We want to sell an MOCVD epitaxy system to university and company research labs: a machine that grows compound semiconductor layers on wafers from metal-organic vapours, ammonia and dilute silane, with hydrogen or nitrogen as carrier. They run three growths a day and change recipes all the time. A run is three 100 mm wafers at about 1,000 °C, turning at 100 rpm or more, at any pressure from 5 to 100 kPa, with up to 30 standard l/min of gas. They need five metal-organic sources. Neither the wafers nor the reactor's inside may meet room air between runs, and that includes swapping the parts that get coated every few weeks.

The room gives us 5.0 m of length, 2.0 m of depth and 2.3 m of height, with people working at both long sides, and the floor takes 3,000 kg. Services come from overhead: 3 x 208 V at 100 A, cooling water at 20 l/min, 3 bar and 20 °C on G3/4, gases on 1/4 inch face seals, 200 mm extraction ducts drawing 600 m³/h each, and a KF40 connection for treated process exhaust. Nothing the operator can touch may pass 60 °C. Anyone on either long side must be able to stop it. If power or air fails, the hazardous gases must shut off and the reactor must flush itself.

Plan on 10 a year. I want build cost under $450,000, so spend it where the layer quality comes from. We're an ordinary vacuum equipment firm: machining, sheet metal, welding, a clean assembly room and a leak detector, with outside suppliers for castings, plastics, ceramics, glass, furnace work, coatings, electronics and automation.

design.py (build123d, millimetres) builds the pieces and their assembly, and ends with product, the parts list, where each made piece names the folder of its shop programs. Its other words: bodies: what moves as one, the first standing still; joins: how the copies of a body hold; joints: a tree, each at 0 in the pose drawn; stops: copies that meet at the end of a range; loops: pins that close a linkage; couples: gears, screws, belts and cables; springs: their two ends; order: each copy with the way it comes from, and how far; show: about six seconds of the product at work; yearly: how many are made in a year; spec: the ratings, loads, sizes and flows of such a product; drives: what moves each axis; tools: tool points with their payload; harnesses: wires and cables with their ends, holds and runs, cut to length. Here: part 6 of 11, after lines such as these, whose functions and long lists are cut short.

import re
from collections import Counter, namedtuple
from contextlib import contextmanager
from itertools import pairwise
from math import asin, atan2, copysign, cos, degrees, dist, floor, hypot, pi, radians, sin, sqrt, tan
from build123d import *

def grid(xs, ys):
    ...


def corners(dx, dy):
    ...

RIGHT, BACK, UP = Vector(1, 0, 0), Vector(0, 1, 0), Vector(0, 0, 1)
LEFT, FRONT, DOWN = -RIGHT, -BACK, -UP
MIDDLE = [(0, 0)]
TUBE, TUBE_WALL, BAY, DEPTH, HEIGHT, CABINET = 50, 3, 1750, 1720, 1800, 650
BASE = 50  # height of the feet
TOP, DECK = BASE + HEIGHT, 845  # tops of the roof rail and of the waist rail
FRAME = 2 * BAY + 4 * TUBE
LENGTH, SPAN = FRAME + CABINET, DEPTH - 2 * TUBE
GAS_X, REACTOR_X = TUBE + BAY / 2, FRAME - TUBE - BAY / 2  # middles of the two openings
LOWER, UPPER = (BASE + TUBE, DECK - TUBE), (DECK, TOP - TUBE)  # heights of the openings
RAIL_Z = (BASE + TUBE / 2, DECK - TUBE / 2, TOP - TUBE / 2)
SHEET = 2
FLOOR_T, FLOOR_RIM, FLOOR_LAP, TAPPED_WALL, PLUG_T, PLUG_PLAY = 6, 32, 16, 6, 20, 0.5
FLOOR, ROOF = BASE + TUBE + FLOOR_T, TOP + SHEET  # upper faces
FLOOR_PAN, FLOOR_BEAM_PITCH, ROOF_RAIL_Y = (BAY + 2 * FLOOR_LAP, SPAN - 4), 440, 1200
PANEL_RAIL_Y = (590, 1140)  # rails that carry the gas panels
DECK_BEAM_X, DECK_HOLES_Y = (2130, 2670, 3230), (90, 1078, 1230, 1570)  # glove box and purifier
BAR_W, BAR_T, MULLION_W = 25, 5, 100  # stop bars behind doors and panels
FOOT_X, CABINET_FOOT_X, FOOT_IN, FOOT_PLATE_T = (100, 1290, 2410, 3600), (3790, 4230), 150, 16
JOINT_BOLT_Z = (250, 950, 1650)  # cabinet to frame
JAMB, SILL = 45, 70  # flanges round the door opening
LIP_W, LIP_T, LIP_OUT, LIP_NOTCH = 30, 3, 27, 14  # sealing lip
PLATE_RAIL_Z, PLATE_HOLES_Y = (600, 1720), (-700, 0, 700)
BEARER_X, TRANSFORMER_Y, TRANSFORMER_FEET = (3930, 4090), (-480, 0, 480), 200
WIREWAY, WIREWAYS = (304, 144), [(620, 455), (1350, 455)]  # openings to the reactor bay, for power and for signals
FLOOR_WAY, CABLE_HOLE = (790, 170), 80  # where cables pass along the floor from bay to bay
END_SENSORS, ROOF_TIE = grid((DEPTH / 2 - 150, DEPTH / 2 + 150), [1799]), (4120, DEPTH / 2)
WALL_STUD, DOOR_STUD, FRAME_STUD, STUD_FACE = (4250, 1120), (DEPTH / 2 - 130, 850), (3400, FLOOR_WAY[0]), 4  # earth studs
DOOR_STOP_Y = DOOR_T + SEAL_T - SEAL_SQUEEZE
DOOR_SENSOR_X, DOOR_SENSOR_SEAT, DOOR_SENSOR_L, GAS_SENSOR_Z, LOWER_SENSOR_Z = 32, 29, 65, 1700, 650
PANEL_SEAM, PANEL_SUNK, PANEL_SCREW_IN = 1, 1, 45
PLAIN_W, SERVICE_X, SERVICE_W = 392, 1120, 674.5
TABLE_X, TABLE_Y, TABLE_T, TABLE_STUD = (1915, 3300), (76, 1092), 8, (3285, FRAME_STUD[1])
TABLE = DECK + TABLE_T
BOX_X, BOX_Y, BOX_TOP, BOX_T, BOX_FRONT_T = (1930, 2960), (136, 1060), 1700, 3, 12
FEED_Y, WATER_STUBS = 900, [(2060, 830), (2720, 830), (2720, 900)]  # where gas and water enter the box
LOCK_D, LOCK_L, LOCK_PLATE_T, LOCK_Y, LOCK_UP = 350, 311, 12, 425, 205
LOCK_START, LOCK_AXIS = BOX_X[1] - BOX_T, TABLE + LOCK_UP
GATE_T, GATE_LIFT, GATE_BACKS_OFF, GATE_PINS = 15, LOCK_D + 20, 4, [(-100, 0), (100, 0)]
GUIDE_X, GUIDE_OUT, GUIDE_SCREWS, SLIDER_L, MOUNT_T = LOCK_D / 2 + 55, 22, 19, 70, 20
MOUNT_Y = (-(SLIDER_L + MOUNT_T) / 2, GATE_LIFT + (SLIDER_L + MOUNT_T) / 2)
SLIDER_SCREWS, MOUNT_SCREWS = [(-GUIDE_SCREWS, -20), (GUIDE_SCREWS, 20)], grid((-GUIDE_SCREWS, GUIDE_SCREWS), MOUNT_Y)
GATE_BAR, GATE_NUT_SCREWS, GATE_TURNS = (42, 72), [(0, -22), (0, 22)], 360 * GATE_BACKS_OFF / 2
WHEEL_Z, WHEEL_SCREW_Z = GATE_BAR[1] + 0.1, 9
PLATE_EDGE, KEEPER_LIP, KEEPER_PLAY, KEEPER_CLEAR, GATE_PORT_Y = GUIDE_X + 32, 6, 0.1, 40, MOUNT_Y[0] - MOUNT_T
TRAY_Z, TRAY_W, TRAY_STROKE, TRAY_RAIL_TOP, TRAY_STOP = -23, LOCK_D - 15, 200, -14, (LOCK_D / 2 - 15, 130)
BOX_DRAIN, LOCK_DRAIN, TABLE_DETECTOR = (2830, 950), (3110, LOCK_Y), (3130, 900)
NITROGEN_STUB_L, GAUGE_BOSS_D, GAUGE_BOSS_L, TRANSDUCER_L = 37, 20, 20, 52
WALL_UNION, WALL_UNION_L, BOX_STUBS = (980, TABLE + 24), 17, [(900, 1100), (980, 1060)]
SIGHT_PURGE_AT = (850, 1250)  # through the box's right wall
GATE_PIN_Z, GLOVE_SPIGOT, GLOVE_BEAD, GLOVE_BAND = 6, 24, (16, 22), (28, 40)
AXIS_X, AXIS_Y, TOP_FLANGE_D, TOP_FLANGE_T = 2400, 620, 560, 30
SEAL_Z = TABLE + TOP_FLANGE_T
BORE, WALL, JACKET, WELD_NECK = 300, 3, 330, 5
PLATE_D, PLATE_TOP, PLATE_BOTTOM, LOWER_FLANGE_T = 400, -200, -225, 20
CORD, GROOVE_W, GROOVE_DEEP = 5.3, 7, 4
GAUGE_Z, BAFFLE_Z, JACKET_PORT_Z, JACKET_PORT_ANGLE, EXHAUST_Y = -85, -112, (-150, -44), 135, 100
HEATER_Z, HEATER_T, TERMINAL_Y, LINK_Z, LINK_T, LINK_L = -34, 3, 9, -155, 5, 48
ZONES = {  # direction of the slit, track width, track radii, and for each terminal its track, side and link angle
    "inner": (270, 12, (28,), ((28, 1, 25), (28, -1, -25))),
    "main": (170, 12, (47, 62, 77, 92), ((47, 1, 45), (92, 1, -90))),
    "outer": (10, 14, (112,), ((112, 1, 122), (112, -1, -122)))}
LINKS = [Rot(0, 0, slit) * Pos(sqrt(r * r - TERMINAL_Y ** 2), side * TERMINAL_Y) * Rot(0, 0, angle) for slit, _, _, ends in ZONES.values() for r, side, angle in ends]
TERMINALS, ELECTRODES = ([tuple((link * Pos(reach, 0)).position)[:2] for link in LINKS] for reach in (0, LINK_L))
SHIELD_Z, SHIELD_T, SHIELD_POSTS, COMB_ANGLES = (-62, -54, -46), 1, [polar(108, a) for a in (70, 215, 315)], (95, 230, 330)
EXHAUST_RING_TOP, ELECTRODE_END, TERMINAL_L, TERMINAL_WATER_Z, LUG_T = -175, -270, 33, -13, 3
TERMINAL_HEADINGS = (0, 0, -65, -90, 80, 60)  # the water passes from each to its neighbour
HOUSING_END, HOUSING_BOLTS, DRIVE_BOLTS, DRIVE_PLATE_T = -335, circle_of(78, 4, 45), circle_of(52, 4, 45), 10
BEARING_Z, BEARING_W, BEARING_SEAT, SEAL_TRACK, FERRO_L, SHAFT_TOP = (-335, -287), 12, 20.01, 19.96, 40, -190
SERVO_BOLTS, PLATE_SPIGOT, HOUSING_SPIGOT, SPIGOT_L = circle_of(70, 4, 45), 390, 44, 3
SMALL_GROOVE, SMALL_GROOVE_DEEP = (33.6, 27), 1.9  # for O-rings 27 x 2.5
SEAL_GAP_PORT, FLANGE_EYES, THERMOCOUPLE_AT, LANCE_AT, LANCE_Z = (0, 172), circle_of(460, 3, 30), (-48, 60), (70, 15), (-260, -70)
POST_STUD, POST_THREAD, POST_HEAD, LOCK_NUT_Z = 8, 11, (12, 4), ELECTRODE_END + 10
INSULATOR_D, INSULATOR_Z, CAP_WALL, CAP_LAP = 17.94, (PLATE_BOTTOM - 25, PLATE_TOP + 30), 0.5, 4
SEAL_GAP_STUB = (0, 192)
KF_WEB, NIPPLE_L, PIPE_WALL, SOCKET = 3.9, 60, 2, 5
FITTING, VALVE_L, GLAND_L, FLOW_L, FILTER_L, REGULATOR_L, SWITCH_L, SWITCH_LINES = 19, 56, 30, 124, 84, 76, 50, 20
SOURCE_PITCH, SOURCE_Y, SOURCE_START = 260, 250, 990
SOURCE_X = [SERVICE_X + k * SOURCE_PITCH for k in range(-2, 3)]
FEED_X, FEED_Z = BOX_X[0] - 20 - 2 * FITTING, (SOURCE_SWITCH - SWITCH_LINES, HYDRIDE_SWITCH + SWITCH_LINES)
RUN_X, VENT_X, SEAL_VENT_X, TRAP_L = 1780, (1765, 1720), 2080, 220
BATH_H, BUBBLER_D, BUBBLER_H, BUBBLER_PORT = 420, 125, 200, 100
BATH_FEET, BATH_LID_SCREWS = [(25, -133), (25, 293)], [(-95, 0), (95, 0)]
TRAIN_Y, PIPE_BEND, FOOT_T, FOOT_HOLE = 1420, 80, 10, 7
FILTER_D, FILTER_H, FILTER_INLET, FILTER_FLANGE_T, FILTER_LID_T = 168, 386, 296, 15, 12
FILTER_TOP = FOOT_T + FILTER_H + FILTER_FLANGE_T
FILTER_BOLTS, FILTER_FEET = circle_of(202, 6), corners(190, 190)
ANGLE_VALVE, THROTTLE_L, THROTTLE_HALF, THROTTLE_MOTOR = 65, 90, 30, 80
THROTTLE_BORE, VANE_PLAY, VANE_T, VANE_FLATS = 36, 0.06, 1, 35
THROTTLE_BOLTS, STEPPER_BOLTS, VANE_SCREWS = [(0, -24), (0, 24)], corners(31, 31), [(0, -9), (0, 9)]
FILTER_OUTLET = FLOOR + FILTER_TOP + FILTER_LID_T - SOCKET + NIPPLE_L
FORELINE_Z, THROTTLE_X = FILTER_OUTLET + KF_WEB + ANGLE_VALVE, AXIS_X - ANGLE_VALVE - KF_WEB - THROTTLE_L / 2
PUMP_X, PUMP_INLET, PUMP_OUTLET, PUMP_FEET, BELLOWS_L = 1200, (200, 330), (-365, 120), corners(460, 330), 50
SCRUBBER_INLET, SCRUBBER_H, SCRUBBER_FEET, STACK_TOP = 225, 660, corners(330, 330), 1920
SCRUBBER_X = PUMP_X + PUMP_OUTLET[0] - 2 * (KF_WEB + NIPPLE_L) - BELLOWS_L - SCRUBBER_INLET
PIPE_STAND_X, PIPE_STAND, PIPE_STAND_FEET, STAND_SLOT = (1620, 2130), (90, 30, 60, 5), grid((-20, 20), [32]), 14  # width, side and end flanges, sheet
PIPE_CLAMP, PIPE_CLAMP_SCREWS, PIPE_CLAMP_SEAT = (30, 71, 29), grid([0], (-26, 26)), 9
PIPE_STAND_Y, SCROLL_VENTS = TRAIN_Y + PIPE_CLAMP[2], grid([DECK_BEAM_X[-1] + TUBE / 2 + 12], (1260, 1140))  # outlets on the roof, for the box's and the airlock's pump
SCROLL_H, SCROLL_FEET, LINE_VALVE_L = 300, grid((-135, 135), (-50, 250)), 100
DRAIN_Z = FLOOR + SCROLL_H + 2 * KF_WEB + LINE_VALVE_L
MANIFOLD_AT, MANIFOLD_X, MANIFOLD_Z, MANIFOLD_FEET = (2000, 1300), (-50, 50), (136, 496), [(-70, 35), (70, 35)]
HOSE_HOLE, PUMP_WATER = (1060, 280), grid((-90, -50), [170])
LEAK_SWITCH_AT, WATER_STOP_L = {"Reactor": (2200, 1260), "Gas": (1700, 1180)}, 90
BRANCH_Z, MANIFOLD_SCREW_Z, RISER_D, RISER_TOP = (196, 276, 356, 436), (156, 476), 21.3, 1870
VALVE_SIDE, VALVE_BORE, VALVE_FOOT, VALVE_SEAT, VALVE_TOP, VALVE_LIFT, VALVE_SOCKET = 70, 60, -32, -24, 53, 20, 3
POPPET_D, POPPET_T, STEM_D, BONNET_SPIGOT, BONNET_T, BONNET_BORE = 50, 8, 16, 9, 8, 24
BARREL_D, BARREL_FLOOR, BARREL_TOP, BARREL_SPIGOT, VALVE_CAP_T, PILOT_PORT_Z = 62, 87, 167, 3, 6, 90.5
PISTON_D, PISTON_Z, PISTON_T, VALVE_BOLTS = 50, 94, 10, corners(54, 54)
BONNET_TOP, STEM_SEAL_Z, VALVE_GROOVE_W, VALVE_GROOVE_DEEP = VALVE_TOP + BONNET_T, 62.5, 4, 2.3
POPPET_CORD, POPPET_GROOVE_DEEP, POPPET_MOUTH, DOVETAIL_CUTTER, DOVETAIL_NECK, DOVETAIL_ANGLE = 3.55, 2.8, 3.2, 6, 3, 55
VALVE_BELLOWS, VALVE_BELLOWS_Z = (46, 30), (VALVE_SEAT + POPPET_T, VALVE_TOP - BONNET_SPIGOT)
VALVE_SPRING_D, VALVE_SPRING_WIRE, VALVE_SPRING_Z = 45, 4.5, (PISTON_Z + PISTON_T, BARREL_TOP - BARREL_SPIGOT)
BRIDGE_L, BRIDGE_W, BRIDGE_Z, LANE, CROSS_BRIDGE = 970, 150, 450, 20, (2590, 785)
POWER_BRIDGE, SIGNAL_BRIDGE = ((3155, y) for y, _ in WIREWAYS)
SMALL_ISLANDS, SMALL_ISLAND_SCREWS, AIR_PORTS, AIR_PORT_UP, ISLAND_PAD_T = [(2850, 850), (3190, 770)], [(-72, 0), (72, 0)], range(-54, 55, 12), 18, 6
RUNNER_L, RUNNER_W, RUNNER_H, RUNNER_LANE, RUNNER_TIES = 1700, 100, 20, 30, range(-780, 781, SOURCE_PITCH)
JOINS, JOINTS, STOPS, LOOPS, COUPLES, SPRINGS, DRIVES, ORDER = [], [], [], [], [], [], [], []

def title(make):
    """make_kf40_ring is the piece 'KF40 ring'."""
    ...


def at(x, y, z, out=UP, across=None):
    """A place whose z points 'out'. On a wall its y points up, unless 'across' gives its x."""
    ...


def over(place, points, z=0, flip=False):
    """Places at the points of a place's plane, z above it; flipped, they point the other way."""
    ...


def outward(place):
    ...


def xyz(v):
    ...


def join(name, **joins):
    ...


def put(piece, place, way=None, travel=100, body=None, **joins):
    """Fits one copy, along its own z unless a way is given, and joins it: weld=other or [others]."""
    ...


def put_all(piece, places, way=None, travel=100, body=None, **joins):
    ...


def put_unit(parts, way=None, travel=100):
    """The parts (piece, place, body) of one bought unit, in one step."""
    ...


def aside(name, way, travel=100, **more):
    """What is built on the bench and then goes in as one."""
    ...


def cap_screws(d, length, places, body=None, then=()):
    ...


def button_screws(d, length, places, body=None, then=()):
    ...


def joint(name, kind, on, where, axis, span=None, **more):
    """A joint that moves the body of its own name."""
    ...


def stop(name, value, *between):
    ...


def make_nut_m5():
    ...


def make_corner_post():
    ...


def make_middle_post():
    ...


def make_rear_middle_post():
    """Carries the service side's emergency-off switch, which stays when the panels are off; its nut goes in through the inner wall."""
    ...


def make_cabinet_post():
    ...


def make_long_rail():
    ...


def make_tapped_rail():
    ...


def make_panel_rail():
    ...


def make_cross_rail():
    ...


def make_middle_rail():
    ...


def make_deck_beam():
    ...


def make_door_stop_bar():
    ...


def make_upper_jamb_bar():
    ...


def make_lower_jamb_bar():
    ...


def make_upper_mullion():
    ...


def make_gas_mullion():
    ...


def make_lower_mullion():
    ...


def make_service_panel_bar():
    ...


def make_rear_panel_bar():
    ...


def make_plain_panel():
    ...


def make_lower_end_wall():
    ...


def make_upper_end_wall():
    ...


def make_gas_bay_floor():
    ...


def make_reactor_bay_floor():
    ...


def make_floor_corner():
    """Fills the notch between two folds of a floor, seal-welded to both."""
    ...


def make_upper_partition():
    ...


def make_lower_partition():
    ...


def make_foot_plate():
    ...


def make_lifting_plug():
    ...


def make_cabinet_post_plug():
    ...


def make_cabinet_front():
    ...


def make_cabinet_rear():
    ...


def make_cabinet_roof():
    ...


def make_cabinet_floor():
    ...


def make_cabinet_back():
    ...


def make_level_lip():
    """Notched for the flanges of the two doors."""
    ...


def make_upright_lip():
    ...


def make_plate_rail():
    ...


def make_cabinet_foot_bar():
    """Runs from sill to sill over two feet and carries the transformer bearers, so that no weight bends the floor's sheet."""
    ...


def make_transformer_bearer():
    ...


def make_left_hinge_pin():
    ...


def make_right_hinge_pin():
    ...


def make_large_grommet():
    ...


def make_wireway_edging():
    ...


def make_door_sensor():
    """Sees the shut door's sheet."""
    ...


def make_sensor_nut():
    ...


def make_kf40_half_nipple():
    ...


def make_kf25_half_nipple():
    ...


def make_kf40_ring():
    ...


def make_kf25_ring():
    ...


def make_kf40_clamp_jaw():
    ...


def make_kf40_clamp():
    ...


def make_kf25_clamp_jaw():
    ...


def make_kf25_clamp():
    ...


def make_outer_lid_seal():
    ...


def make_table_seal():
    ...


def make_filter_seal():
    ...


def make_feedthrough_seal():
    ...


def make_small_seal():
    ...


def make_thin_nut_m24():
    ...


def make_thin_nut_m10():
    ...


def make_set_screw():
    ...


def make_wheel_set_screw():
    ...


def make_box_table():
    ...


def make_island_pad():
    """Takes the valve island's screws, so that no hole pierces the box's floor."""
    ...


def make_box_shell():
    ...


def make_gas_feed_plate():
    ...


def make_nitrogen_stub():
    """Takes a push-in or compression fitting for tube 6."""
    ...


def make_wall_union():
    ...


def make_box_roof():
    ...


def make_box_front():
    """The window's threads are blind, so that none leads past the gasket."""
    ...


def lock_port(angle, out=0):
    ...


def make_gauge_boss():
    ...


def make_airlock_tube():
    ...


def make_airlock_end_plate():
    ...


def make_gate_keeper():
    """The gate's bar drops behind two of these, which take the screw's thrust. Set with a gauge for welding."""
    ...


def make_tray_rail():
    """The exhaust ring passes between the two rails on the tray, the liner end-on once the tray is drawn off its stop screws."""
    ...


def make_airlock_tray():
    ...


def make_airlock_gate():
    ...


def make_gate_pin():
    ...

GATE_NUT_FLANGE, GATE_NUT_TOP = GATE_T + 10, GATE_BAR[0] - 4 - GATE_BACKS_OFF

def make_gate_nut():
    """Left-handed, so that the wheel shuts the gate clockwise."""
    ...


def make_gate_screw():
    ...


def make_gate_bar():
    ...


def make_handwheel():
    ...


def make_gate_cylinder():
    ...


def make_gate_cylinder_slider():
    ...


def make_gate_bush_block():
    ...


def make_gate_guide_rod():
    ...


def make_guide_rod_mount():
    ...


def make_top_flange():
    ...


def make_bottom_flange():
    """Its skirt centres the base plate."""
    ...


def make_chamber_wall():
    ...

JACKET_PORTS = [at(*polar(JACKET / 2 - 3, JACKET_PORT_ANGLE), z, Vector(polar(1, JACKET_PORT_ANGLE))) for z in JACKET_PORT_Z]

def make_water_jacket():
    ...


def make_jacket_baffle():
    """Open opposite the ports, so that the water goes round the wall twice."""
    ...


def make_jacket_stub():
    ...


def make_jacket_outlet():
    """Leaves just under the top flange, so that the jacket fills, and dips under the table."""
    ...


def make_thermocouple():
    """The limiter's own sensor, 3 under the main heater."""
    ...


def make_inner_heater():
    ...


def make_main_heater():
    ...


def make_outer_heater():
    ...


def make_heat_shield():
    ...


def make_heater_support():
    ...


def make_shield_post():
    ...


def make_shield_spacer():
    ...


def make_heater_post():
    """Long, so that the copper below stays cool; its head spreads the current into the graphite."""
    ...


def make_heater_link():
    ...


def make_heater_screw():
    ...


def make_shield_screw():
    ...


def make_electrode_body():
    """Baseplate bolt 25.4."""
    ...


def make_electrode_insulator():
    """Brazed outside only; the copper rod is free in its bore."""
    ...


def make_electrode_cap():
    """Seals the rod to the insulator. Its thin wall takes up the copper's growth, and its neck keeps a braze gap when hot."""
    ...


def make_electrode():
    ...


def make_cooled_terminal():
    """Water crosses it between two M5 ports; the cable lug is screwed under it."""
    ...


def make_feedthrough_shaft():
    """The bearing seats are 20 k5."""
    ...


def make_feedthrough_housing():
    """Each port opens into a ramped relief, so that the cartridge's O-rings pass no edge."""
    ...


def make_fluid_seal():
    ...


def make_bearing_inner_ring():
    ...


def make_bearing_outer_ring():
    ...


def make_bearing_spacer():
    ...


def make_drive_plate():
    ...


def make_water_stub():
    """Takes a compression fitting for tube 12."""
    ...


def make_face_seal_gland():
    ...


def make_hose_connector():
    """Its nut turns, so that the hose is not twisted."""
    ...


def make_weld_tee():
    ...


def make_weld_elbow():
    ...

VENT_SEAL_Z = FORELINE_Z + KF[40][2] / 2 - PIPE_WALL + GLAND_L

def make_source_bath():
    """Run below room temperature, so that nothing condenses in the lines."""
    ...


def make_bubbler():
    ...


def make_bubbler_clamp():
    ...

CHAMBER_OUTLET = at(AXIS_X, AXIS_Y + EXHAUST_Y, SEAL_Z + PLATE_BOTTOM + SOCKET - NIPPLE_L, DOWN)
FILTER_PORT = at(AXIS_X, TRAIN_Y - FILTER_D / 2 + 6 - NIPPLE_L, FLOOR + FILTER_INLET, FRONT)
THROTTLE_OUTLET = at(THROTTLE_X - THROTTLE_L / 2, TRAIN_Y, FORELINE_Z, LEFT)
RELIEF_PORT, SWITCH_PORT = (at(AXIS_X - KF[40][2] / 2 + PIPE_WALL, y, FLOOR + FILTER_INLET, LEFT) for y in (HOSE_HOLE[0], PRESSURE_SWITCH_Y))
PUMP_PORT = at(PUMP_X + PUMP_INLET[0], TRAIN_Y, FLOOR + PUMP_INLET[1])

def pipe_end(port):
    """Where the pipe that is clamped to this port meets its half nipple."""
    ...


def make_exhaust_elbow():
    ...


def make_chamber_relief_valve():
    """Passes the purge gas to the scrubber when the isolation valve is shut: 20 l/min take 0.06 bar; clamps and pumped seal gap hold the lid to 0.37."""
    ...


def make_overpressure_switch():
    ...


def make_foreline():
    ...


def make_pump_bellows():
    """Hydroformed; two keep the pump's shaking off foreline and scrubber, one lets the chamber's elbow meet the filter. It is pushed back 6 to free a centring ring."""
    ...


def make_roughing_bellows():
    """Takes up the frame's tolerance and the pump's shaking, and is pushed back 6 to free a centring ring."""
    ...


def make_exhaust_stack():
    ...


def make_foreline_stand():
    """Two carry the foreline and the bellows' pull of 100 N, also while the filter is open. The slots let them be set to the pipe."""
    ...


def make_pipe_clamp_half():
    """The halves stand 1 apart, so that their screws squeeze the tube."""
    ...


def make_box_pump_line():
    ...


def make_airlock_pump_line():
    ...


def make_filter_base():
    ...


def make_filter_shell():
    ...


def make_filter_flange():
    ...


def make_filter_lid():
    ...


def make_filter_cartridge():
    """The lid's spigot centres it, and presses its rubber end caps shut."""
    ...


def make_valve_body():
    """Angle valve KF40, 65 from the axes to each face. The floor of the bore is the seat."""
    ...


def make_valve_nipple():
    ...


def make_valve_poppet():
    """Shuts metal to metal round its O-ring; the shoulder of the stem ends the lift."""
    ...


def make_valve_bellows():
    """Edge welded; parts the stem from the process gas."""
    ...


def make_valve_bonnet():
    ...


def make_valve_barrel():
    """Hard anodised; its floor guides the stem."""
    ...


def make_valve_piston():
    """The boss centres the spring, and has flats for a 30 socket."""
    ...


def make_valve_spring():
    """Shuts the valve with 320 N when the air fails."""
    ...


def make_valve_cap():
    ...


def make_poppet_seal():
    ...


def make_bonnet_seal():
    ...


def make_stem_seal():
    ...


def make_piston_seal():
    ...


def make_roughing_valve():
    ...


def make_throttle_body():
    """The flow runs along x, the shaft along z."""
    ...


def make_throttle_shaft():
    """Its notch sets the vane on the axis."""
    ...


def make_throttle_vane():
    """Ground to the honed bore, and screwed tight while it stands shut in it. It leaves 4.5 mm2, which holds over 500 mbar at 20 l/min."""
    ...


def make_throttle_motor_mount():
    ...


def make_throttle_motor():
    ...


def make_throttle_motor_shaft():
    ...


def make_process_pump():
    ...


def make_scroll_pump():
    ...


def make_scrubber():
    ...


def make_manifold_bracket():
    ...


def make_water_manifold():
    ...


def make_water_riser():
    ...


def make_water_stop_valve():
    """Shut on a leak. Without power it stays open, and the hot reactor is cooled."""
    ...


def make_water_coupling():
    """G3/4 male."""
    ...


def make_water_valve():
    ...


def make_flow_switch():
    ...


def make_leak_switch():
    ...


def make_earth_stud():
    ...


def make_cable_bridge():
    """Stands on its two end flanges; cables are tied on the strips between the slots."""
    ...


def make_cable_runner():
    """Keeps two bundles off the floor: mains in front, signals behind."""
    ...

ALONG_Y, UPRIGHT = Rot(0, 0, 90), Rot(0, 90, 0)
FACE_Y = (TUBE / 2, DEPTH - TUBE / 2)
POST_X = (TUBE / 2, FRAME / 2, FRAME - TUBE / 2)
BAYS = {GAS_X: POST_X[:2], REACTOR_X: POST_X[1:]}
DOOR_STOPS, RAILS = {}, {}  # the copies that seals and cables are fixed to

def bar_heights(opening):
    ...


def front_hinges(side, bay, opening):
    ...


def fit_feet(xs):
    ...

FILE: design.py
def weld_frame():
    """MIG welded in a jig, ground flush on the faces that show, then powder coated."""
    post, cross, rail = {}, {}, RAILS
    rails_of = {LOWER: RAIL_Z[:2], UPPER: RAIL_Z[1:]}
    for x, piece in zip(POST_X, (make_corner_post, make_middle_post, make_cabinet_post)):
        middle = x == FRAME / 2
        for y in FACE_Y:
            arriving = [name for (bay, v, z), name in rail.items() if v == y and x in BAYS[bay]]
            post[x, y] = put(make_rear_middle_post if middle and y == FACE_Y[1] else piece, Pos(x, y, BASE + HEIGHT / 2) * UPRIGHT, RIGHT, weld=arriving)
        posts = [post[x, y] for y in FACE_Y]
        for y in () if middle else FACE_Y:
            put(make_lifting_plug if piece is make_corner_post else make_cabinet_post_plug, at(x + PLUG_PLAY / 2, y + PLUG_PLAY / 2, TOP), weld=post[x, y])
        for z in RAIL_Z:
            cross[x, z] = put(make_middle_rail if middle else make_cross_rail, Pos(x, DEPTH / 2, z) * ALONG_Y, RIGHT, 150, weld=posts)
        for sheet, opening in ((make_lower_partition, LOWER), (make_upper_partition, UPPER)) if middle else ():
            put(sheet, at(x, 0, 0, RIGHT), weld=posts + [cross[x, z] for z in rails_of[opening]])
        for bay in (bay for bay, ends in BAYS.items() if ends[0] == x):
            for y, z in grid(FACE_Y, RAIL_Z):
                rail[bay, y, z] = put(make_tapped_rail if z == RAIL_Z[2] else make_long_rail, Pos(bay, y, z), RIGHT, weld=post[x, y])

    bearers = {x: cross[x, RAIL_Z[0]] for x in POST_X}
    for bay, plate in ((GAS_X, make_gas_bay_floor), (REACTOR_X, make_reactor_bay_floor)):
        beams = [bay + k * FLOOR_BEAM_PITCH for k in (-1, 1)]
        for x in beams:
            bearers[x] = put(make_cross_rail, Pos(x, DEPTH / 2, RAIL_Z[0]) * ALONG_Y, DOWN, weld=[rail[bay, y, RAIL_Z[0]] for y in FACE_Y])
        for x in (x for x in FOOT_X if abs(x - bay) < BAY / 2):
            for y, face in zip((FOOT_IN, DEPTH - FOOT_IN), FACE_Y):
                put(make_foot_plate, Pos(x, y, BASE), DOWN, weld=[bearers[min(bearers, key=lambda u: abs(u - x))], rail[bay, face, RAIL_Z[0]]])
        with aside(title(plate).lower(), UP):  # proved with water before it goes in
            floor = put(plate, at(bay, DEPTH / 2, FLOOR - FLOOR_T, DOWN), UP, weld=[bearers[x] for x in (*beams, *BAYS[bay])])
            put_all(make_floor_corner, over(at(bay, DEPTH / 2, FLOOR - FLOOR_T), corners(*(size - 2 * FLOOR_T for size in FLOOR_PAN))), weld=floor)
        runner = put(make_cable_runner, Pos(bay, FLOOR_WAY[0], FLOOR + RUNNER_H), weld=floor)
    for spot, turn in ((CROSS_BRIDGE, 0), (SIGNAL_BRIDGE, -90), (POWER_BRIDGE, -90)):
        put(make_cable_bridge, Pos(*spot, BRIDGE_Z) * Rot(0, 0, turn), weld="Reactor bay floor-1")
    for x in DECK_BEAM_X:
        put(make_deck_beam, Pos(x, DEPTH / 2, RAIL_Z[1]) * ALONG_Y, UP, 1100, weld=[rail[REACTOR_X, y, RAIL_Z[1]] for y in FACE_Y])
    for z in RAIL_Z[1:]:
        for y, inward in zip(PANEL_RAIL_Y, (BACK, FRONT)):
            put(make_panel_rail, at(GAS_X, y, z, inward) * Rot(0, 0, 180), UP, 1100, weld=[cross[x, z] for x in BAYS[GAS_X]])
    put(make_long_rail, Pos(REACTOR_X, ROOF_RAIL_Y, RAIL_Z[2]), UP, weld=[cross[x, RAIL_Z[2]] for x in BAYS[REACTOR_X]])

    y, front, rear = DOOR_STOP_Y + BAR_T / 2, *FACE_Y
    for bay, opening, jamb, mullion in ((GAS_X, UPPER, make_upper_jamb_bar, make_gas_mullion), (REACTOR_X, UPPER, make_upper_jamb_bar, make_upper_mullion), (REACTOR_X, LOWER, make_lower_jamb_bar, make_lower_mullion)):
        bars = [put(make_door_stop_bar, Pos(bay, y, z), FRONT, weld=rail[bay, front, level]) for z, level in zip(bar_heights(opening), rails_of[opening])]
        for side, x in zip((-1, 1), BAYS[bay]):
            put(jamb, Pos(bay + side * (BAY - BAR_W) / 2, y, sum(opening) / 2) * UPRIGHT, FRONT, weld=post[x, front])
            put_all(make_left_hinge_pin if side < 0 else make_right_hinge_pin, front_hinges(side, bay, opening), weld=post[x, front])
        put(mullion, Pos(bay, y, sum(opening) / 2) * UPRIGHT, FRONT, weld=bars)
        DOOR_STOPS[bay, opening] = bars
    inset = PANEL_SUNK + SHEET + BAR_T / 2
    put(make_plain_panel, at(TUBE, 0, LOWER[0], FRONT), weld=[post[POST_X[0], front], *(rail[GAS_X, front, z] for z in rails_of[LOWER])])
    for opening, wall in ((LOWER, make_lower_end_wall), (UPPER, make_upper_end_wall)):
        put(wall, at(0, DEPTH - TUBE, opening[0], LEFT), weld=[*(post[POST_X[0], y] for y in FACE_Y), *(cross[POST_X[0], z] for z in rails_of[opening])])
        for z, level in zip(bar_heights(opening), rails_of[opening]):
            if opening == LOWER:
                put(make_service_panel_bar, Pos(SERVICE_X, inset, z), FRONT, weld=rail[GAS_X, front, level])
            for bay in BAYS:
                put(make_rear_panel_bar, Pos(bay, DEPTH - inset, z), BACK, weld=rail[bay, rear, level])
    put(make_earth_stud, at(*FRAME_STUD, FLOOR + RUNNER_H), weld=runner)
    put_all(make_large_grommet, [at((FRAME + SHEET) / 2, *hole, RIGHT) for hole in (FLOOR_WAY, HOSE_HOLE)])
    for bay, z in ((GAS_X, GAS_SENSOR_Z), (REACTOR_X, LOWER_SENSOR_Z)):
        put_all(make_door_sensor, [at(bay + side * DOOR_SENSOR_X, DOOR_STOP_Y + BAR_T - DOOR_SENSOR_SEAT, z, BACK) for side in (-1, 1)])
    fit_feet(FOOT_X)


def weld_cabinet():
    """TIG welded sheet, powder coated."""
    floor = put(make_cabinet_floor, at(FRAME, DEPTH, BASE, DOWN))
    bars = put_all(make_cabinet_foot_bar, [Pos(FRAME, y, BASE + SHEET) for y in (FOOT_IN, DEPTH - FOOT_IN)], weld=floor)  # stitched along the floor, fillet welded to both sills
    put_all(make_transformer_bearer, [at(x, DEPTH / 2, BASE + SHEET + TUBE / 2, DOWN, way) for x, way in zip(BEARER_X, (FRONT, BACK))], UP, weld=[floor, *bars])
    walls = [put(make_cabinet_front, at(FRAME, 0, BASE, FRONT), weld=floor), put(make_cabinet_rear, at(LENGTH, DEPTH, BASE, BACK), weld=floor)]
    roof = put(make_cabinet_roof, at(FRAME, 0, TOP), weld=walls)
    back = put(make_cabinet_back, at(FRAME, 0, 0, RIGHT), LEFT, weld=[floor, roof, *walls])
    put_all(make_plate_rail, [at(FRAME + SHEET + TUBE / 2, DEPTH / 2, z, LEFT) for z in PLATE_RAIL_Z], RIGHT, 700, weld=back)
    x = LENGTH + LIP_OUT - LIP_W / 2
    for z, sheet in ((BASE + SILL + LIP_T / 2, floor), (TOP - SILL - LIP_T / 2, roof)):
        put(make_level_lip, Pos(x, DEPTH / 2, z) * ALONG_Y, RIGHT, weld=sheet)
    for y, sheet in zip((JAMB + LIP_T / 2, DEPTH - JAMB - LIP_T / 2), walls):
        put(make_upright_lip, Pos(x, y, BASE + HEIGHT / 2) * UPRIGHT, RIGHT, weld=sheet)
    for y, inward, sheet in zip((SHEET, DEPTH - SHEET), (BACK, FRONT), walls):
        put(make_earth_stud, at(WALL_STUD[0], y, WALL_STUD[1], inward), weld=sheet)
    put(make_large_grommet, at(FRAME + SHEET, *FLOOR_WAY, RIGHT))
    put_all(make_wireway_edging, [at(FRAME, y, z, RIGHT) for y, z in WIREWAYS])
    put_all(make_door_sensor, [at(LENGTH - SHEET + DOOR_SENSOR_SEAT, y, z, LEFT) for y, z in END_SENSORS])
    put_all(make_sensor_nut, [at(LENGTH, y, z, RIGHT) for y, z in END_SENSORS])
    fit_feet(CABINET_FOOT_X)


with aside("main frame", UP):
    weld_frame()
with aside("control cabinet", RIGHT):
    weld_cabinet()
for post_y, inward in zip(FACE_Y, (BACK, FRONT)):
    button_screws(6, 10, [at(FRAME + SHEET, post_y, z, RIGHT) for z in JOINT_BOLT_Z], then=[inward * 100, RIGHT * 700])


# ---------------------------------------------------------------- assembly: what stands on the floors

KF_PARTS = {25: (make_kf25_ring, make_kf25_clamp_jaw, make_kf25_clamp), 40: (make_kf40_ring, make_kf40_clamp_jaw, make_kf40_clamp)}
OPEN_JOINTS = []  # rings that wait for the reactor module


def facing(face):
    """The place of the flange that is clamped to this one."""
    return face * Pos(0, 0, KF_WEB) * Rot(180, 0, 0)


def open_kf(size, face):
    return size, face, put(KF_PARTS[size][0], face, travel=30)


def close_kf(size, face, seal, then=()):
    """The clamp draws both flanges on to the ring, which in an upright pipe lies on the lower."""
    flanges = [flange_at(face), flange_at(facing(face))]
    if upright := round(outward(face).Z):
        join(seal, rests=flanges[upright < 0])
    for jaw, side in zip(KF_PARTS[size][1:], (-1, 1)):
        put(jaw, face * Pos(0, 0, KF_WEB / 2), [Plane(face).y_dir * side * 30, *then], clamp=flanges)


FLANGES = {}


def flange_at(face):
    return FLANGES[tuple(round(c) for c in face.position + Vector(0.03, 0.03, 0.03))]


def has_flanges(name, *faces):
    FLANGES.update({tuple(round(c) for c in face.position + Vector(0.03, 0.03, 0.03)): name for face in faces})
    return name


def bolt_down(piece, x, y, feet, way=UP):
    name = put(piece, at(x, y, FLOOR), way, 1800)
    for foot in over(at(x, y, FLOOR), feet, FOOT_T):
        cap_screws(6, 16, [foot], then=[UP * 60])
    return name


def weld_nipple(size, face, *seats):
    return has_flanges(put(make_kf40_half_nipple if size == 40 else make_kf25_half_nipple, face, weld=seats), face)


@contextmanager
def kf_joint(size, face, then=()):
    opened = open_kf(size, face)
    yield facing(face)
    close_kf(*opened, then)


def fit_filter():
    foot = at(AXIS_X, TRAIN_Y, FLOOR)
    top = foot * Pos(0, 0, FILTER_TOP)
    with aside("filter", UP, 1800):
        base = put(make_filter_base, foot)
        shell = put(make_filter_shell, foot, weld=base)
        put(make_filter_flange, top, weld=shell)
        weld_nipple(40, FILTER_PORT, shell)
        put(make_filter_seal, top * Pos(0, 0, -GROOVE_DEEP / 2))
        put(make_filter_cartridge, foot, travel=420, rests=base)  # the lid then presses it down
        with aside("filter lid", UP):
            weld_nipple(40, at(AXIS_X, TRAIN_Y, FILTER_OUTLET), put(make_filter_lid, top))
        cap_screws(6, 20, over(top, FILTER_BOLTS, FILTER_LID_T))
    cap_screws(6, 16, over(foot, FILTER_FEET, FOOT_T))


def build_isolation_valve(*ports):
    """Air at 5 bar lifts the poppet; the spring shuts it."""
    name, middle = "isolation valve", at(AXIS_X, TRAIN_Y, FORELINE_Z)

    def height(z):
        return middle * Pos(0, 0, z)

    seat = has_flanges(put(make_valve_body, middle), ports[0])
    has_flanges(put(make_valve_nipple, ports[1], weld=seat), ports[1])
    with aside("valve insert", UP):
        poppet = put(make_valve_poppet, middle, body=name)
        bellows = put(make_valve_bellows, height(VALVE_BELLOWS_Z[0]), travel=130)
        put(make_valve_bonnet, middle, weld=bellows)
        put(make_poppet_seal, height(VALVE_SEAT + POPPET_GROOVE_DEEP - POPPET_CORD / 2), DOWN, body=name, snap=poppet)  # squeezed through the mouth of its dovetail groove
        put(make_bonnet_seal, height(VALVE_TOP - BONNET_SPIGOT / 2), "threaded")  # the valve's other three O-rings are stretched over into their grooves
        put(make_stem_seal, height(STEM_SEAL_Z), "threaded", body=name)
    barrel = put(make_valve_barrel, middle)
    with aside("valve piston", UP):
        piston = put(make_valve_piston, middle, body=name)
        put(make_piston_seal, height(PISTON_Z + PISTON_T / 2), "threaded", body=name)
    spring = put(make_valve_spring, height(VALVE_SPRING_Z[0]))
    put(make_valve_cap, middle)
    cap_screws(6, 130, over(middle, VALVE_BOLTS, BARREL_TOP + VALVE_CAP_T))
    joint(name, "slide", "frame", height(STEM_SEAL_Z), UP, [0, VALVE_LIFT])
    stop(name, 0, poppet, seat)
    stop(name, VALVE_LIFT, poppet, barrel)
    for copy, (low, high) in ((spring, VALVE_SPRING_Z), (bellows, VALVE_BELLOWS_Z)):
        SPRINGS.append({"copy": copy, "from": [name, xyz(height(low))], "to": ["frame", xyz(height(high))]})
    DRIVES.append({"joint": name, "by": [barrel, piston], "rated": 880, "peak": 880, "speed": 60, "brake": False})


def build_throttle():
    middle = at(THROTTLE_X, TRAIN_Y, FORELINE_Z)
    flange, vane = middle * at(0, 0, THROTTLE_MOTOR, DOWN, FRONT), middle * at(0, 0, 0, RIGHT)
    has_flanges(put(make_throttle_body, middle), THROTTLE_OUTLET, middle * Pos(THROTTLE_L / 2, 0))
    put(make_small_seal, middle * Pos(0, 0, THROTTLE_HALF - 1.7), rests="Throttle body-1")  # the motor mount then shuts it in
    put(make_throttle_motor_mount, middle)
    button_screws(4, 12, over(middle, THROTTLE_BOLTS, THROTTLE_HALF + 5))
    put(make_throttle_shaft, middle, travel=120, body="throttle")
    put(make_throttle_vane, vane, body="throttle")
    button_screws(3, 8, over(vane, VANE_SCREWS, VANE_T / 2), "throttle")  # their tips are peened after fitting
    motor = put_unit([(make_throttle_motor, flange), (make_throttle_motor_shaft, flange, "throttle")], UP)
    for spot in over(flange, STEPPER_BOLTS, 4):
        button_screws(3, 8, [spot])
    put(make_set_screw, flange * at(8, 0, 16, RIGHT), body="throttle")
    joint("throttle", "hinge", "frame", middle, UP, [0, 90])
    DRIVES.append({"joint": "throttle", "by": motor, "rated": 0.4, "peak": 0.4, "speed": 90, "brake": False})


@contextmanager
def welded_pipe(piece, place, ports, way, **joins):
    """A pipe with its half nipples, and whatever else is welded to it on the bench."""
    with aside(title(piece).lower(), way):
        tube = put(piece, place, **joins)
        for port in ports:
            weld_nipple(40, facing(port), tube)
        yield tube


def fit_foreline_stand(x, foreline):
    rear, front = (at(x, TRAIN_Y, FORELINE_Z, out) for out in (BACK, FRONT))
    for half in (rear, front):
        put(make_pipe_clamp_half, half, travel=40, clamp=foreline)
    put(make_foreline_stand, at(x, PIPE_STAND_Y, FLOOR, FRONT), [UP * 30, BACK * 400])
    cap_screws(6, 12, over(at(x, PIPE_STAND_Y, FLOOR), PIPE_STAND_FEET, PIPE_STAND[-1]), then=[UP * 30, BACK * 400])
    cap_screws(5, 50, over(front, PIPE_CLAMP_SCREWS, PIPE_CLAMP_SEAT))
    put_all(make_nut_m5, over(rear, PIPE_CLAMP_SCREWS, PIPE_CLAMP[2] + PIPE_STAND[-1]))


def fit_exhaust():
    fit_filter()
    with kf_joint(40, FILTER_PORT) as mate, welded_pipe(make_exhaust_elbow, Pos(), [CHAMBER_OUTLET], FRONT) as elbow:
        weld_nipple(40, mate, put(make_pump_bellows, FILTER_PORT * Pos(0, 0, KF_WEB + NIPPLE_L), BACK, weld=elbow))
        put(make_chamber_relief_valve, RELIEF_PORT, weld=elbow)
        put(make_overpressure_switch, SWITCH_PORT, weld=elbow)
    OPEN_JOINTS.append((*open_kf(40, facing(CHAMBER_OUTLET) * Rot(0, 0, 90)), [BACK * 100, LEFT * 400]))
    valve_outlet = at(AXIS_X - ANGLE_VALVE, TRAIN_Y, FORELINE_Z, LEFT)
    with kf_joint(40, at(AXIS_X, TRAIN_Y, FILTER_OUTLET), [RIGHT * 100]) as mate, aside("isolation valve", UP):
        build_isolation_valve(mate, valve_outlet)
    with kf_joint(40, valve_outlet), aside("throttle", [LEFT * 50, UP * 1400]):
        build_throttle()
    outlet = at(PUMP_X + PUMP_OUTLET[0], TRAIN_Y, FLOOR + PUMP_OUTLET[1], LEFT)
    has_flanges(bolt_down(make_process_pump, PUMP_X, TRAIN_Y, PUMP_FEET, [UP * 28, BACK * 700]), PUMP_PORT, outlet)
    with kf_joint(40, PUMP_PORT) as mate, aside("pump bellows", UP):
        bellows = put(make_pump_bellows, Pos(*pipe_end(PUMP_PORT)))
        weld_nipple(40, mate, bellows)
    with kf_joint(40, THROTTLE_OUTLET), welded_pipe(make_foreline, Pos(), [THROTTLE_OUTLET], [LEFT * 480, BACK * 500], weld=bellows) as foreline:
        put(make_nitrogen_stub, at(SEAL_VENT_X, TRAIN_Y, VENT_SEAL_Z - GLAND_L), weld=foreline)
        put_all(make_face_seal_gland, [at(x, TRAIN_Y, VENT_SEAL_Z, DOWN) for x in VENT_X], UP, weld=foreline)
    for x in PIPE_STAND_X:
        fit_foreline_stand(x, foreline)
    link, top = outlet * Pos(0, 0, KF_WEB + 2 * NIPPLE_L + BELLOWS_L), at(SCRUBBER_X, TRAIN_Y, FLOOR + SCRUBBER_H)
    with kf_joint(40, outlet) as mate, aside("pump link", LEFT):
        weld_nipple(40, link, put(make_pump_bellows, outlet * Pos(0, 0, KF_WEB + NIPPLE_L), weld=weld_nipple(40, mate)))
    with kf_joint(40, link) as mate:
        has_flanges(bolt_down(make_scrubber, SCRUBBER_X, TRAIN_Y, SCRUBBER_FEET, [LEFT * 20, UP * 1800]), mate, top)
    with kf_joint(40, top), welded_pipe(make_exhaust_stack, Pos(*pipe_end(top)), [top], UP) as stack:
        weld_nipple(40, at(SCRUBBER_X, TRAIN_Y, STACK_TOP), stack)
    for spot in (BOX_DRAIN, LOCK_DRAIN):
        inlet, valve_top = at(*spot, FLOOR + SCROLL_H), at(*spot, DRAIN_Z - KF_WEB)
        has_flanges(bolt_down(make_scroll_pump, *spot, SCROLL_FEET, [UP * 28, BACK * 1500]), inlet)
        with kf_joint(25, inlet, [RIGHT * 100]) as mate:
            has_flanges(put(make_roughing_valve, inlet * Pos(0, 0, KF_WEB)), mate, valve_top)
        OPEN_JOINTS.append((*open_kf(25, valve_top), [RIGHT * 100]))


def fit_water():
    foot = at(*MANIFOLD_AT, FLOOR)
    with aside("water manifolds", [BACK * 150, UP * 1800]):
        put(make_manifold_bracket, foot)
        for x, name, fitting in zip(MANIFOLD_X, ("supply", "return"), (make_water_valve, make_flow_switch)):
            with aside("water " + name, FRONT):
                socket = foot * Pos(x, -25, MANIFOLD_Z[1] - SOCKET)
                valve = put(make_water_stop_valve, socket, weld=put(make_water_manifold, foot * Pos(x, 0)))
                riser = put(make_water_riser, socket * Pos(0, 0, WATER_STOP_L), weld=valve)
                put(make_water_coupling, foot * Pos(x, -25, RISER_TOP - FLOOR), weld=riser)
                put_all(fitting, [foot * at(x, -45, z, FRONT) for z in BRANCH_Z])
        cap_screws(6, 12, [foot * at(x, 4, z, BACK) for x, z in grid(MANIFOLD_X, MANIFOLD_SCREW_Z)])
    button_screws(6, 10, over(foot, MANIFOLD_FEET, 4), then=[BACK * 100, UP * 1800])
    for bay, spot in LEAK_SWITCH_AT.items():
        put(make_leak_switch, at(*spot, FLOOR), glue=bay + " bay floor-1")


def fit_sources():
    for x in SOURCE_X:
        rim = at(x, SOURCE_Y, FLOOR + BATH_H)
        bolt_down(make_source_bath, x, SOURCE_Y, BATH_FEET)
        put(make_bubbler, rim, travel=220)
        put(make_bubbler_clamp, rim, travel=120)
        cap_screws(6, 12, over(rim, BATH_LID_SCREWS, 3))


fit_water()
fit_exhaust()
fit_sources()


# ---------------------------------------------------------------- assembly: glove box and reactor

REACTOR = at(AXIS_X, AXIS_Y, SEAL_Z)
AIRLOCK = at(LOCK_START, LOCK_Y, LOCK_AXIS, RIGHT)
GATES = {"inner": at(LOCK_START - LOCK_PLATE_T, LOCK_Y, LOCK_AXIS, LEFT), "outer": AIRLOCK * Pos(0, 0, LOCK_L + LOCK_PLATE_T)}
GATE_HAND = {"inner": -1, "outer": 1}  # both cylinders stand at the rear


def level(z):
    return REACTOR * Pos(0, 0, z)


def across(x, point=(0, 0), out=RIGHT):
    """A place on an axis that is parallel to the lid's pivot."""
    return REACTOR * at(x, *point, out)


def through_window(lift):
    return [UP * lift, FRONT * 1100]

def weld_glove_box():
    """TIG seams, helium tested."""
    table = put(make_box_table, at(0, 0, DECK))
    put_all(make_water_stub, over(at(0, 0, DECK - 30), WATER_STUBS), weld=table)
    shell = put(make_box_shell, at(0, 0, 0), weld=table)
    with aside("airlock body", [LEFT * 400, FRONT * 700]):
        tube = put(make_airlock_tube, AIRLOCK, weld=shell)
        put_all(make_tray_rail, [AIRLOCK * Pos(0, 0, LOCK_L / 2) * Rot(0, a, 0) for a in (0, 180)], RIGHT, 330, weld=tube)
        put(make_airlock_end_plate, GATES["inner"], weld=[tube, table])
    put(make_airlock_end_plate, GATES["outer"], weld=[tube, table])
    for k, face in enumerate(GATES.values(), 1):
        keepers = [face * Rot(0, 0, turn) * at(PLATE_EDGE, LOCK_PLATE_T / 2, 0, FRONT) for turn in (0, 180)]
        put_all(make_gate_keeper, keepers, outward(face), weld=f"Airlock end plate-{k}")
    for piece, spot, seat in ((make_box_pump_line, BOX_DRAIN, table), (make_airlock_pump_line, LOCK_DRAIN, tube)):
        line = put(piece, at(*spot, DRAIN_Z + NIPPLE_L + BELLOWS_L), DOWN, weld=seat)
        bellows = put(make_roughing_bellows, at(*spot, DRAIN_Z + NIPPLE_L), DOWN, weld=line)
        weld_nipple(25, at(*spot, DRAIN_Z, DOWN), bellows)
    for port in CIRCULATION:
        weld_nipple(40, port, shell)
    feed_plate = put(make_gas_feed_plate, at(BOX_X[0], FEED_Y, sum(FEED_Z) / 2, LEFT), weld=shell)
    for z, gas in zip(FEED_Z, ("metal-organic", "hydride")):
        connectors = put_all(make_hose_connector, [at(FEED_X + 2 * FITTING, FEED_Y + side * 2 * FITTING, z, RIGHT) for side in (-1, 1)], weld=feed_plate)
        with aside(gas + " splitter", LEFT):
            middle = at(FEED_X + FITTING, FEED_Y, z)
            FEED_TEES[z] = put(make_weld_tee, middle * Rot(0, 0, 180))
            for side, connector in zip((-1, 1), connectors):
                put(make_weld_elbow, middle * Pos(0, side * 2 * FITTING) * Rot(0, 0, -45 - side * 45), BACK * side, weld=[FEED_TEES[z], connector])
    put(make_nitrogen_stub, AIRLOCK * lock_port(0), weld=tube)
    put_all(make_nitrogen_stub, [at(BOX_X[1] - BOX_T - SOCKET, y, z, RIGHT) for y, z in BOX_STUBS], weld=shell)
    put(make_nitrogen_stub, at(BOX_X[1] - (BOX_T + NITROGEN_STUB_L) / 2, *SIGHT_PURGE_AT, RIGHT), weld=shell)
    put(make_gauge_boss, AIRLOCK * lock_port(90, WALL), weld=tube)
    put(make_island_pad, at(*SMALL_ISLANDS[0], TABLE), travel=900, weld=table)
    put(make_earth_stud, at(*TABLE_STUD, DECK, DOWN), weld=table)
    roof = put(make_box_roof, at(0, 0, BOX_TOP), weld=shell)
    put(make_box_front, at(0, BOX_Y[0], 0, FRONT), weld=[table, shell, roof])
    put(make_wall_union, at(BOX_X[1], *WALL_UNION, RIGHT), travel=50)
    put(make_sensor_nut, at(BOX_X[1] - BOX_T, *WALL_UNION, LEFT), travel=50)


def fit_tray():
    middle = AIRLOCK * at(0, TRAY_Z, LOCK_L / 2, BACK, UP)
    tray = put(make_airlock_tray, middle, RIGHT, 350, "tray")
    stops = button_screws(4, 12, over(middle, grid([-TRAY_STOP[1]], (-TRAY_STOP[0], TRAY_STOP[0])), TRAY_RAIL_TOP - TRAY_Z))
    joint("tray", "slide", "frame", middle, LEFT, [0, TRAY_STROKE], after={"inner gate screw": GATE_TURNS, "inner gate lift": GATE_LIFT})
    for end in (0, TRAY_STROKE):
        stop("tray", end, tray, stops[0])


def fit_gate(end, way):
    face, lift, gate, wheel = GATES[end], f"{end} gate lift", f"{end} gate", f"{end} gate screw"
    driven, guided = (face * Pos(side * GATE_HAND[end] * GUIDE_X, 0) for side in (1, -1))
    with aside(gate, way):
        plate = put(make_airlock_gate, face, body=gate)
        put(make_outer_lid_seal, face * Pos(0, 0, GROOVE_DEEP - CORD / 2), -outward(face), body=gate, snap=plate)  # squeezed through the mouth of its dovetail groove
        put_all(make_gate_pin, over(face, GATE_PINS, GATE_PIN_Z), body=gate, press=plate)
        lead_nut = put(make_gate_nut, face, body=gate)
        cap_screws(5, 16, over(face, GATE_NUT_SCREWS, GATE_NUT_FLANGE), gate)
        screw = put(make_gate_screw, face, body=wheel)
        put(make_gate_bar, face, body=lift)
        hub = face * Pos(0, 0, WHEEL_Z)
        put(make_handwheel, hub, body=wheel)
        put(make_wheel_set_screw, hub * at(12, 0, WHEEL_SCREW_Z, RIGHT), body=wheel)
        cylinder = put_unit([(make_gate_cylinder, driven), (make_gate_cylinder_slider, driven, lift)], -outward(face))
        put(make_gate_bush_block, guided, -outward(face), body=lift)
        cap_screws(5, 40, over(driven, SLIDER_SCREWS, GATE_BAR[1]) + over(guided, SLIDER_SCREWS, GATE_BAR[1]), lift)
        rod = put(make_gate_guide_rod, guided * at(0, MOUNT_Y[0] - 5, GUIDE_OUT, BACK), travel=120)
        join(rod, rests=put(make_guide_rod_mount, guided * Pos(0, MOUNT_Y[0]), DOWN))  # held between the blind bores of both mounts
        put(make_guide_rod_mount, guided * Pos(0, MOUNT_Y[1]) * Rot(0, 0, 180), UP)
    cap_screws(5, 50, over(driven, MOUNT_SCREWS, GATE_BAR[0] - 2) + over(guided, MOUNT_SCREWS, GATE_BAR[0] - 2), then=[outward(face) * 100])
    joint(lift, "slide", "frame", driven * Pos(0, 0, GUIDE_OUT), UP, [0, GATE_LIFT], after={wheel: GATE_TURNS})
    joint(wheel, "hinge", lift, hub, outward(face), [0, GATE_TURNS], holds_by=[screw, lead_nut])
    joint(gate, "slide", lift, face, outward(face), [0, GATE_BACKS_OFF])
    stop(gate, GATE_BACKS_OFF, lead_nut, screw)
    COUPLES.append({"follows": gate, "drive": wheel, "ratio": GATE_BACKS_OFF / GATE_TURNS, "between": [lead_nut, screw], "left": True})
    DRIVES.append({"joint": lift, "by": cylinder, "rated": 240, "peak": 240, "speed": 150, "brake": True})  # the check valves shut both ends when the valves are off, so that it stops where it is; the end lock holds it up


def weld_chamber():
    lower = put(make_bottom_flange, REACTOR)
    wall = put(make_chamber_wall, REACTOR, weld=lower)
    put(make_jacket_baffle, level(BAFFLE_Z) * Rot(0, 0, JACKET_PORT_ANGLE), weld=wall)
    jacket = put(make_water_jacket, REACTOR, travel=160, weld=lower)
    upper = put(make_top_flange, REACTOR, weld=[wall, jacket])
    put(make_nitrogen_stub, REACTOR * at(*SEAL_GAP_STUB, SOCKET - TOP_FLANGE_T, DOWN), [DOWN * 20, BACK * 100], weld=upper)
    weld_nipple(25, GAUGE_PORT, wall, jacket)
    for piece, port in zip((make_jacket_stub, make_jacket_outlet), JACKET_PORTS):
        put(piece, REACTOR * port, weld=jacket)
    put(make_table_seal, level(GROOVE_DEEP / 2 - TOP_FLANGE_T), DOWN, 200)


def fit_feedthrough():
    with aside("feedthrough", DOWN):
        put(make_feedthrough_housing, REACTOR)
        put(make_fluid_seal, level(BEARING_Z[1] + BEARING_W), DOWN, 120, rests="Bearing outer ring-2")  # its O-rings grip the bore, and the drive plate shuts it in with bearings and spacer
        with aside("shaft", DOWN, 170):
            shaft = put(make_feedthrough_shaft, REACTOR, body="spindle")
            for z, way in zip(BEARING_Z, (DOWN, UP)):
                join(put_unit([(make_bearing_inner_ring, level(z), "spindle"), (make_bearing_outer_ring, level(z))], way, 120)[0], press=shaft)
                if way == DOWN:
                    put(make_bearing_spacer, level(z + BEARING_W), travel=150, rests="Bearing outer ring-1")
        put(make_drive_plate, level(HOUSING_END - DRIVE_PLATE_T), DOWN)
        button_screws(5, 20, over(REACTOR, DRIVE_BOLTS, HOUSING_END - DRIVE_PLATE_T, True))
        fit_spindle_drive()
        put(make_feedthrough_seal, level(PLATE_BOTTOM + SPIGOT_L - SMALL_GROOVE_DEEP / 2), rests="Feedthrough housing-1")  # squeezed once the housing is screwed on
    for spot in over(REACTOR, HOUSING_BOLTS, PLATE_BOTTOM - 12, True):
        cap_screws(6, 20, [spot], then=[(RIGHT if spot.position.X > AXIS_X else LEFT) * 19])


def fit_heater():
    for k, spot in enumerate(over(REACTOR, ELECTRODES)):
        put(make_feedthrough_seal, spot * Pos(0, 0, PLATE_TOP + SMALL_GROOVE_DEEP / 2), rests="Base plate-1")  # squeezed once the electrode's nut is tight
        with aside(f"electrode {k + 1}", UP):
            body = put(make_electrode_body, spot)
            insulator = put(make_electrode_insulator, spot * Pos(0, 0, INSULATOR_Z[0]), braze=body)
            put(make_electrode, spot, braze=put(make_electrode_cap, spot * Pos(0, 0, INSULATOR_Z[1]), braze=insulator))
        put_all(make_thin_nut_m24, over(spot, MIDDLE, PLATE_BOTTOM, True))
    terminals = [spot * Rot(0, 0, heading - 90) for spot, heading in zip(over(REACTOR, ELECTRODES, ELECTRODE_END), TERMINAL_HEADINGS)]
    put_all(make_thin_nut_m10, over(REACTOR, ELECTRODES, LOCK_NUT_Z), DOWN)
    put_all(make_cooled_terminal, terminals, DOWN)
    LUG_SCREWS.extend(cap_screws(8, 12, [spot * at(0, 0, -TERMINAL_L - LUG_T, DOWN) for spot in terminals]))
    put_all(make_heater_link, [level(LINK_Z) * link for link in LINKS])
    put_all(make_heater_screw, over(REACTOR, ELECTRODES, LINK_Z + LINK_T))
    put_all(make_heater_post, over(REACTOR, TERMINALS, LINK_Z + LINK_T))
    put_all(make_shield_post, over(REACTOR, SHIELD_POSTS, PLATE_TOP))
    for z in SHIELD_Z:
        shield = put(make_heat_shield, level(z))
        if z < SHIELD_Z[-1]:
            put_all(make_shield_spacer, over(REACTOR, SHIELD_POSTS, z + SHIELD_T), rests=shield)  # threaded on the posts, under their screws
    put_all(make_shield_screw, over(REACTOR, SHIELD_POSTS, SHIELD_Z[-1] + SHIELD_T))
    put_all(make_heater_support, [level(SHIELD_Z[-1] + SHIELD_T) * Rot(0, 0, angle) for angle in COMB_ANGLES])
    for piece, zone in zip((make_inner_heater, make_main_heater, make_outer_heater), ZONES.values()):
        put(piece, level(HEATER_Z) * Rot(0, 0, zone[0]))
    put_all(make_heater_screw, over(REACTOR, TERMINALS, HEATER_Z + HEATER_T))
    put(make_thermocouple, REACTOR * Pos(*THERMOCOUPLE_AT, PLATE_BOTTOM), DOWN, 300)
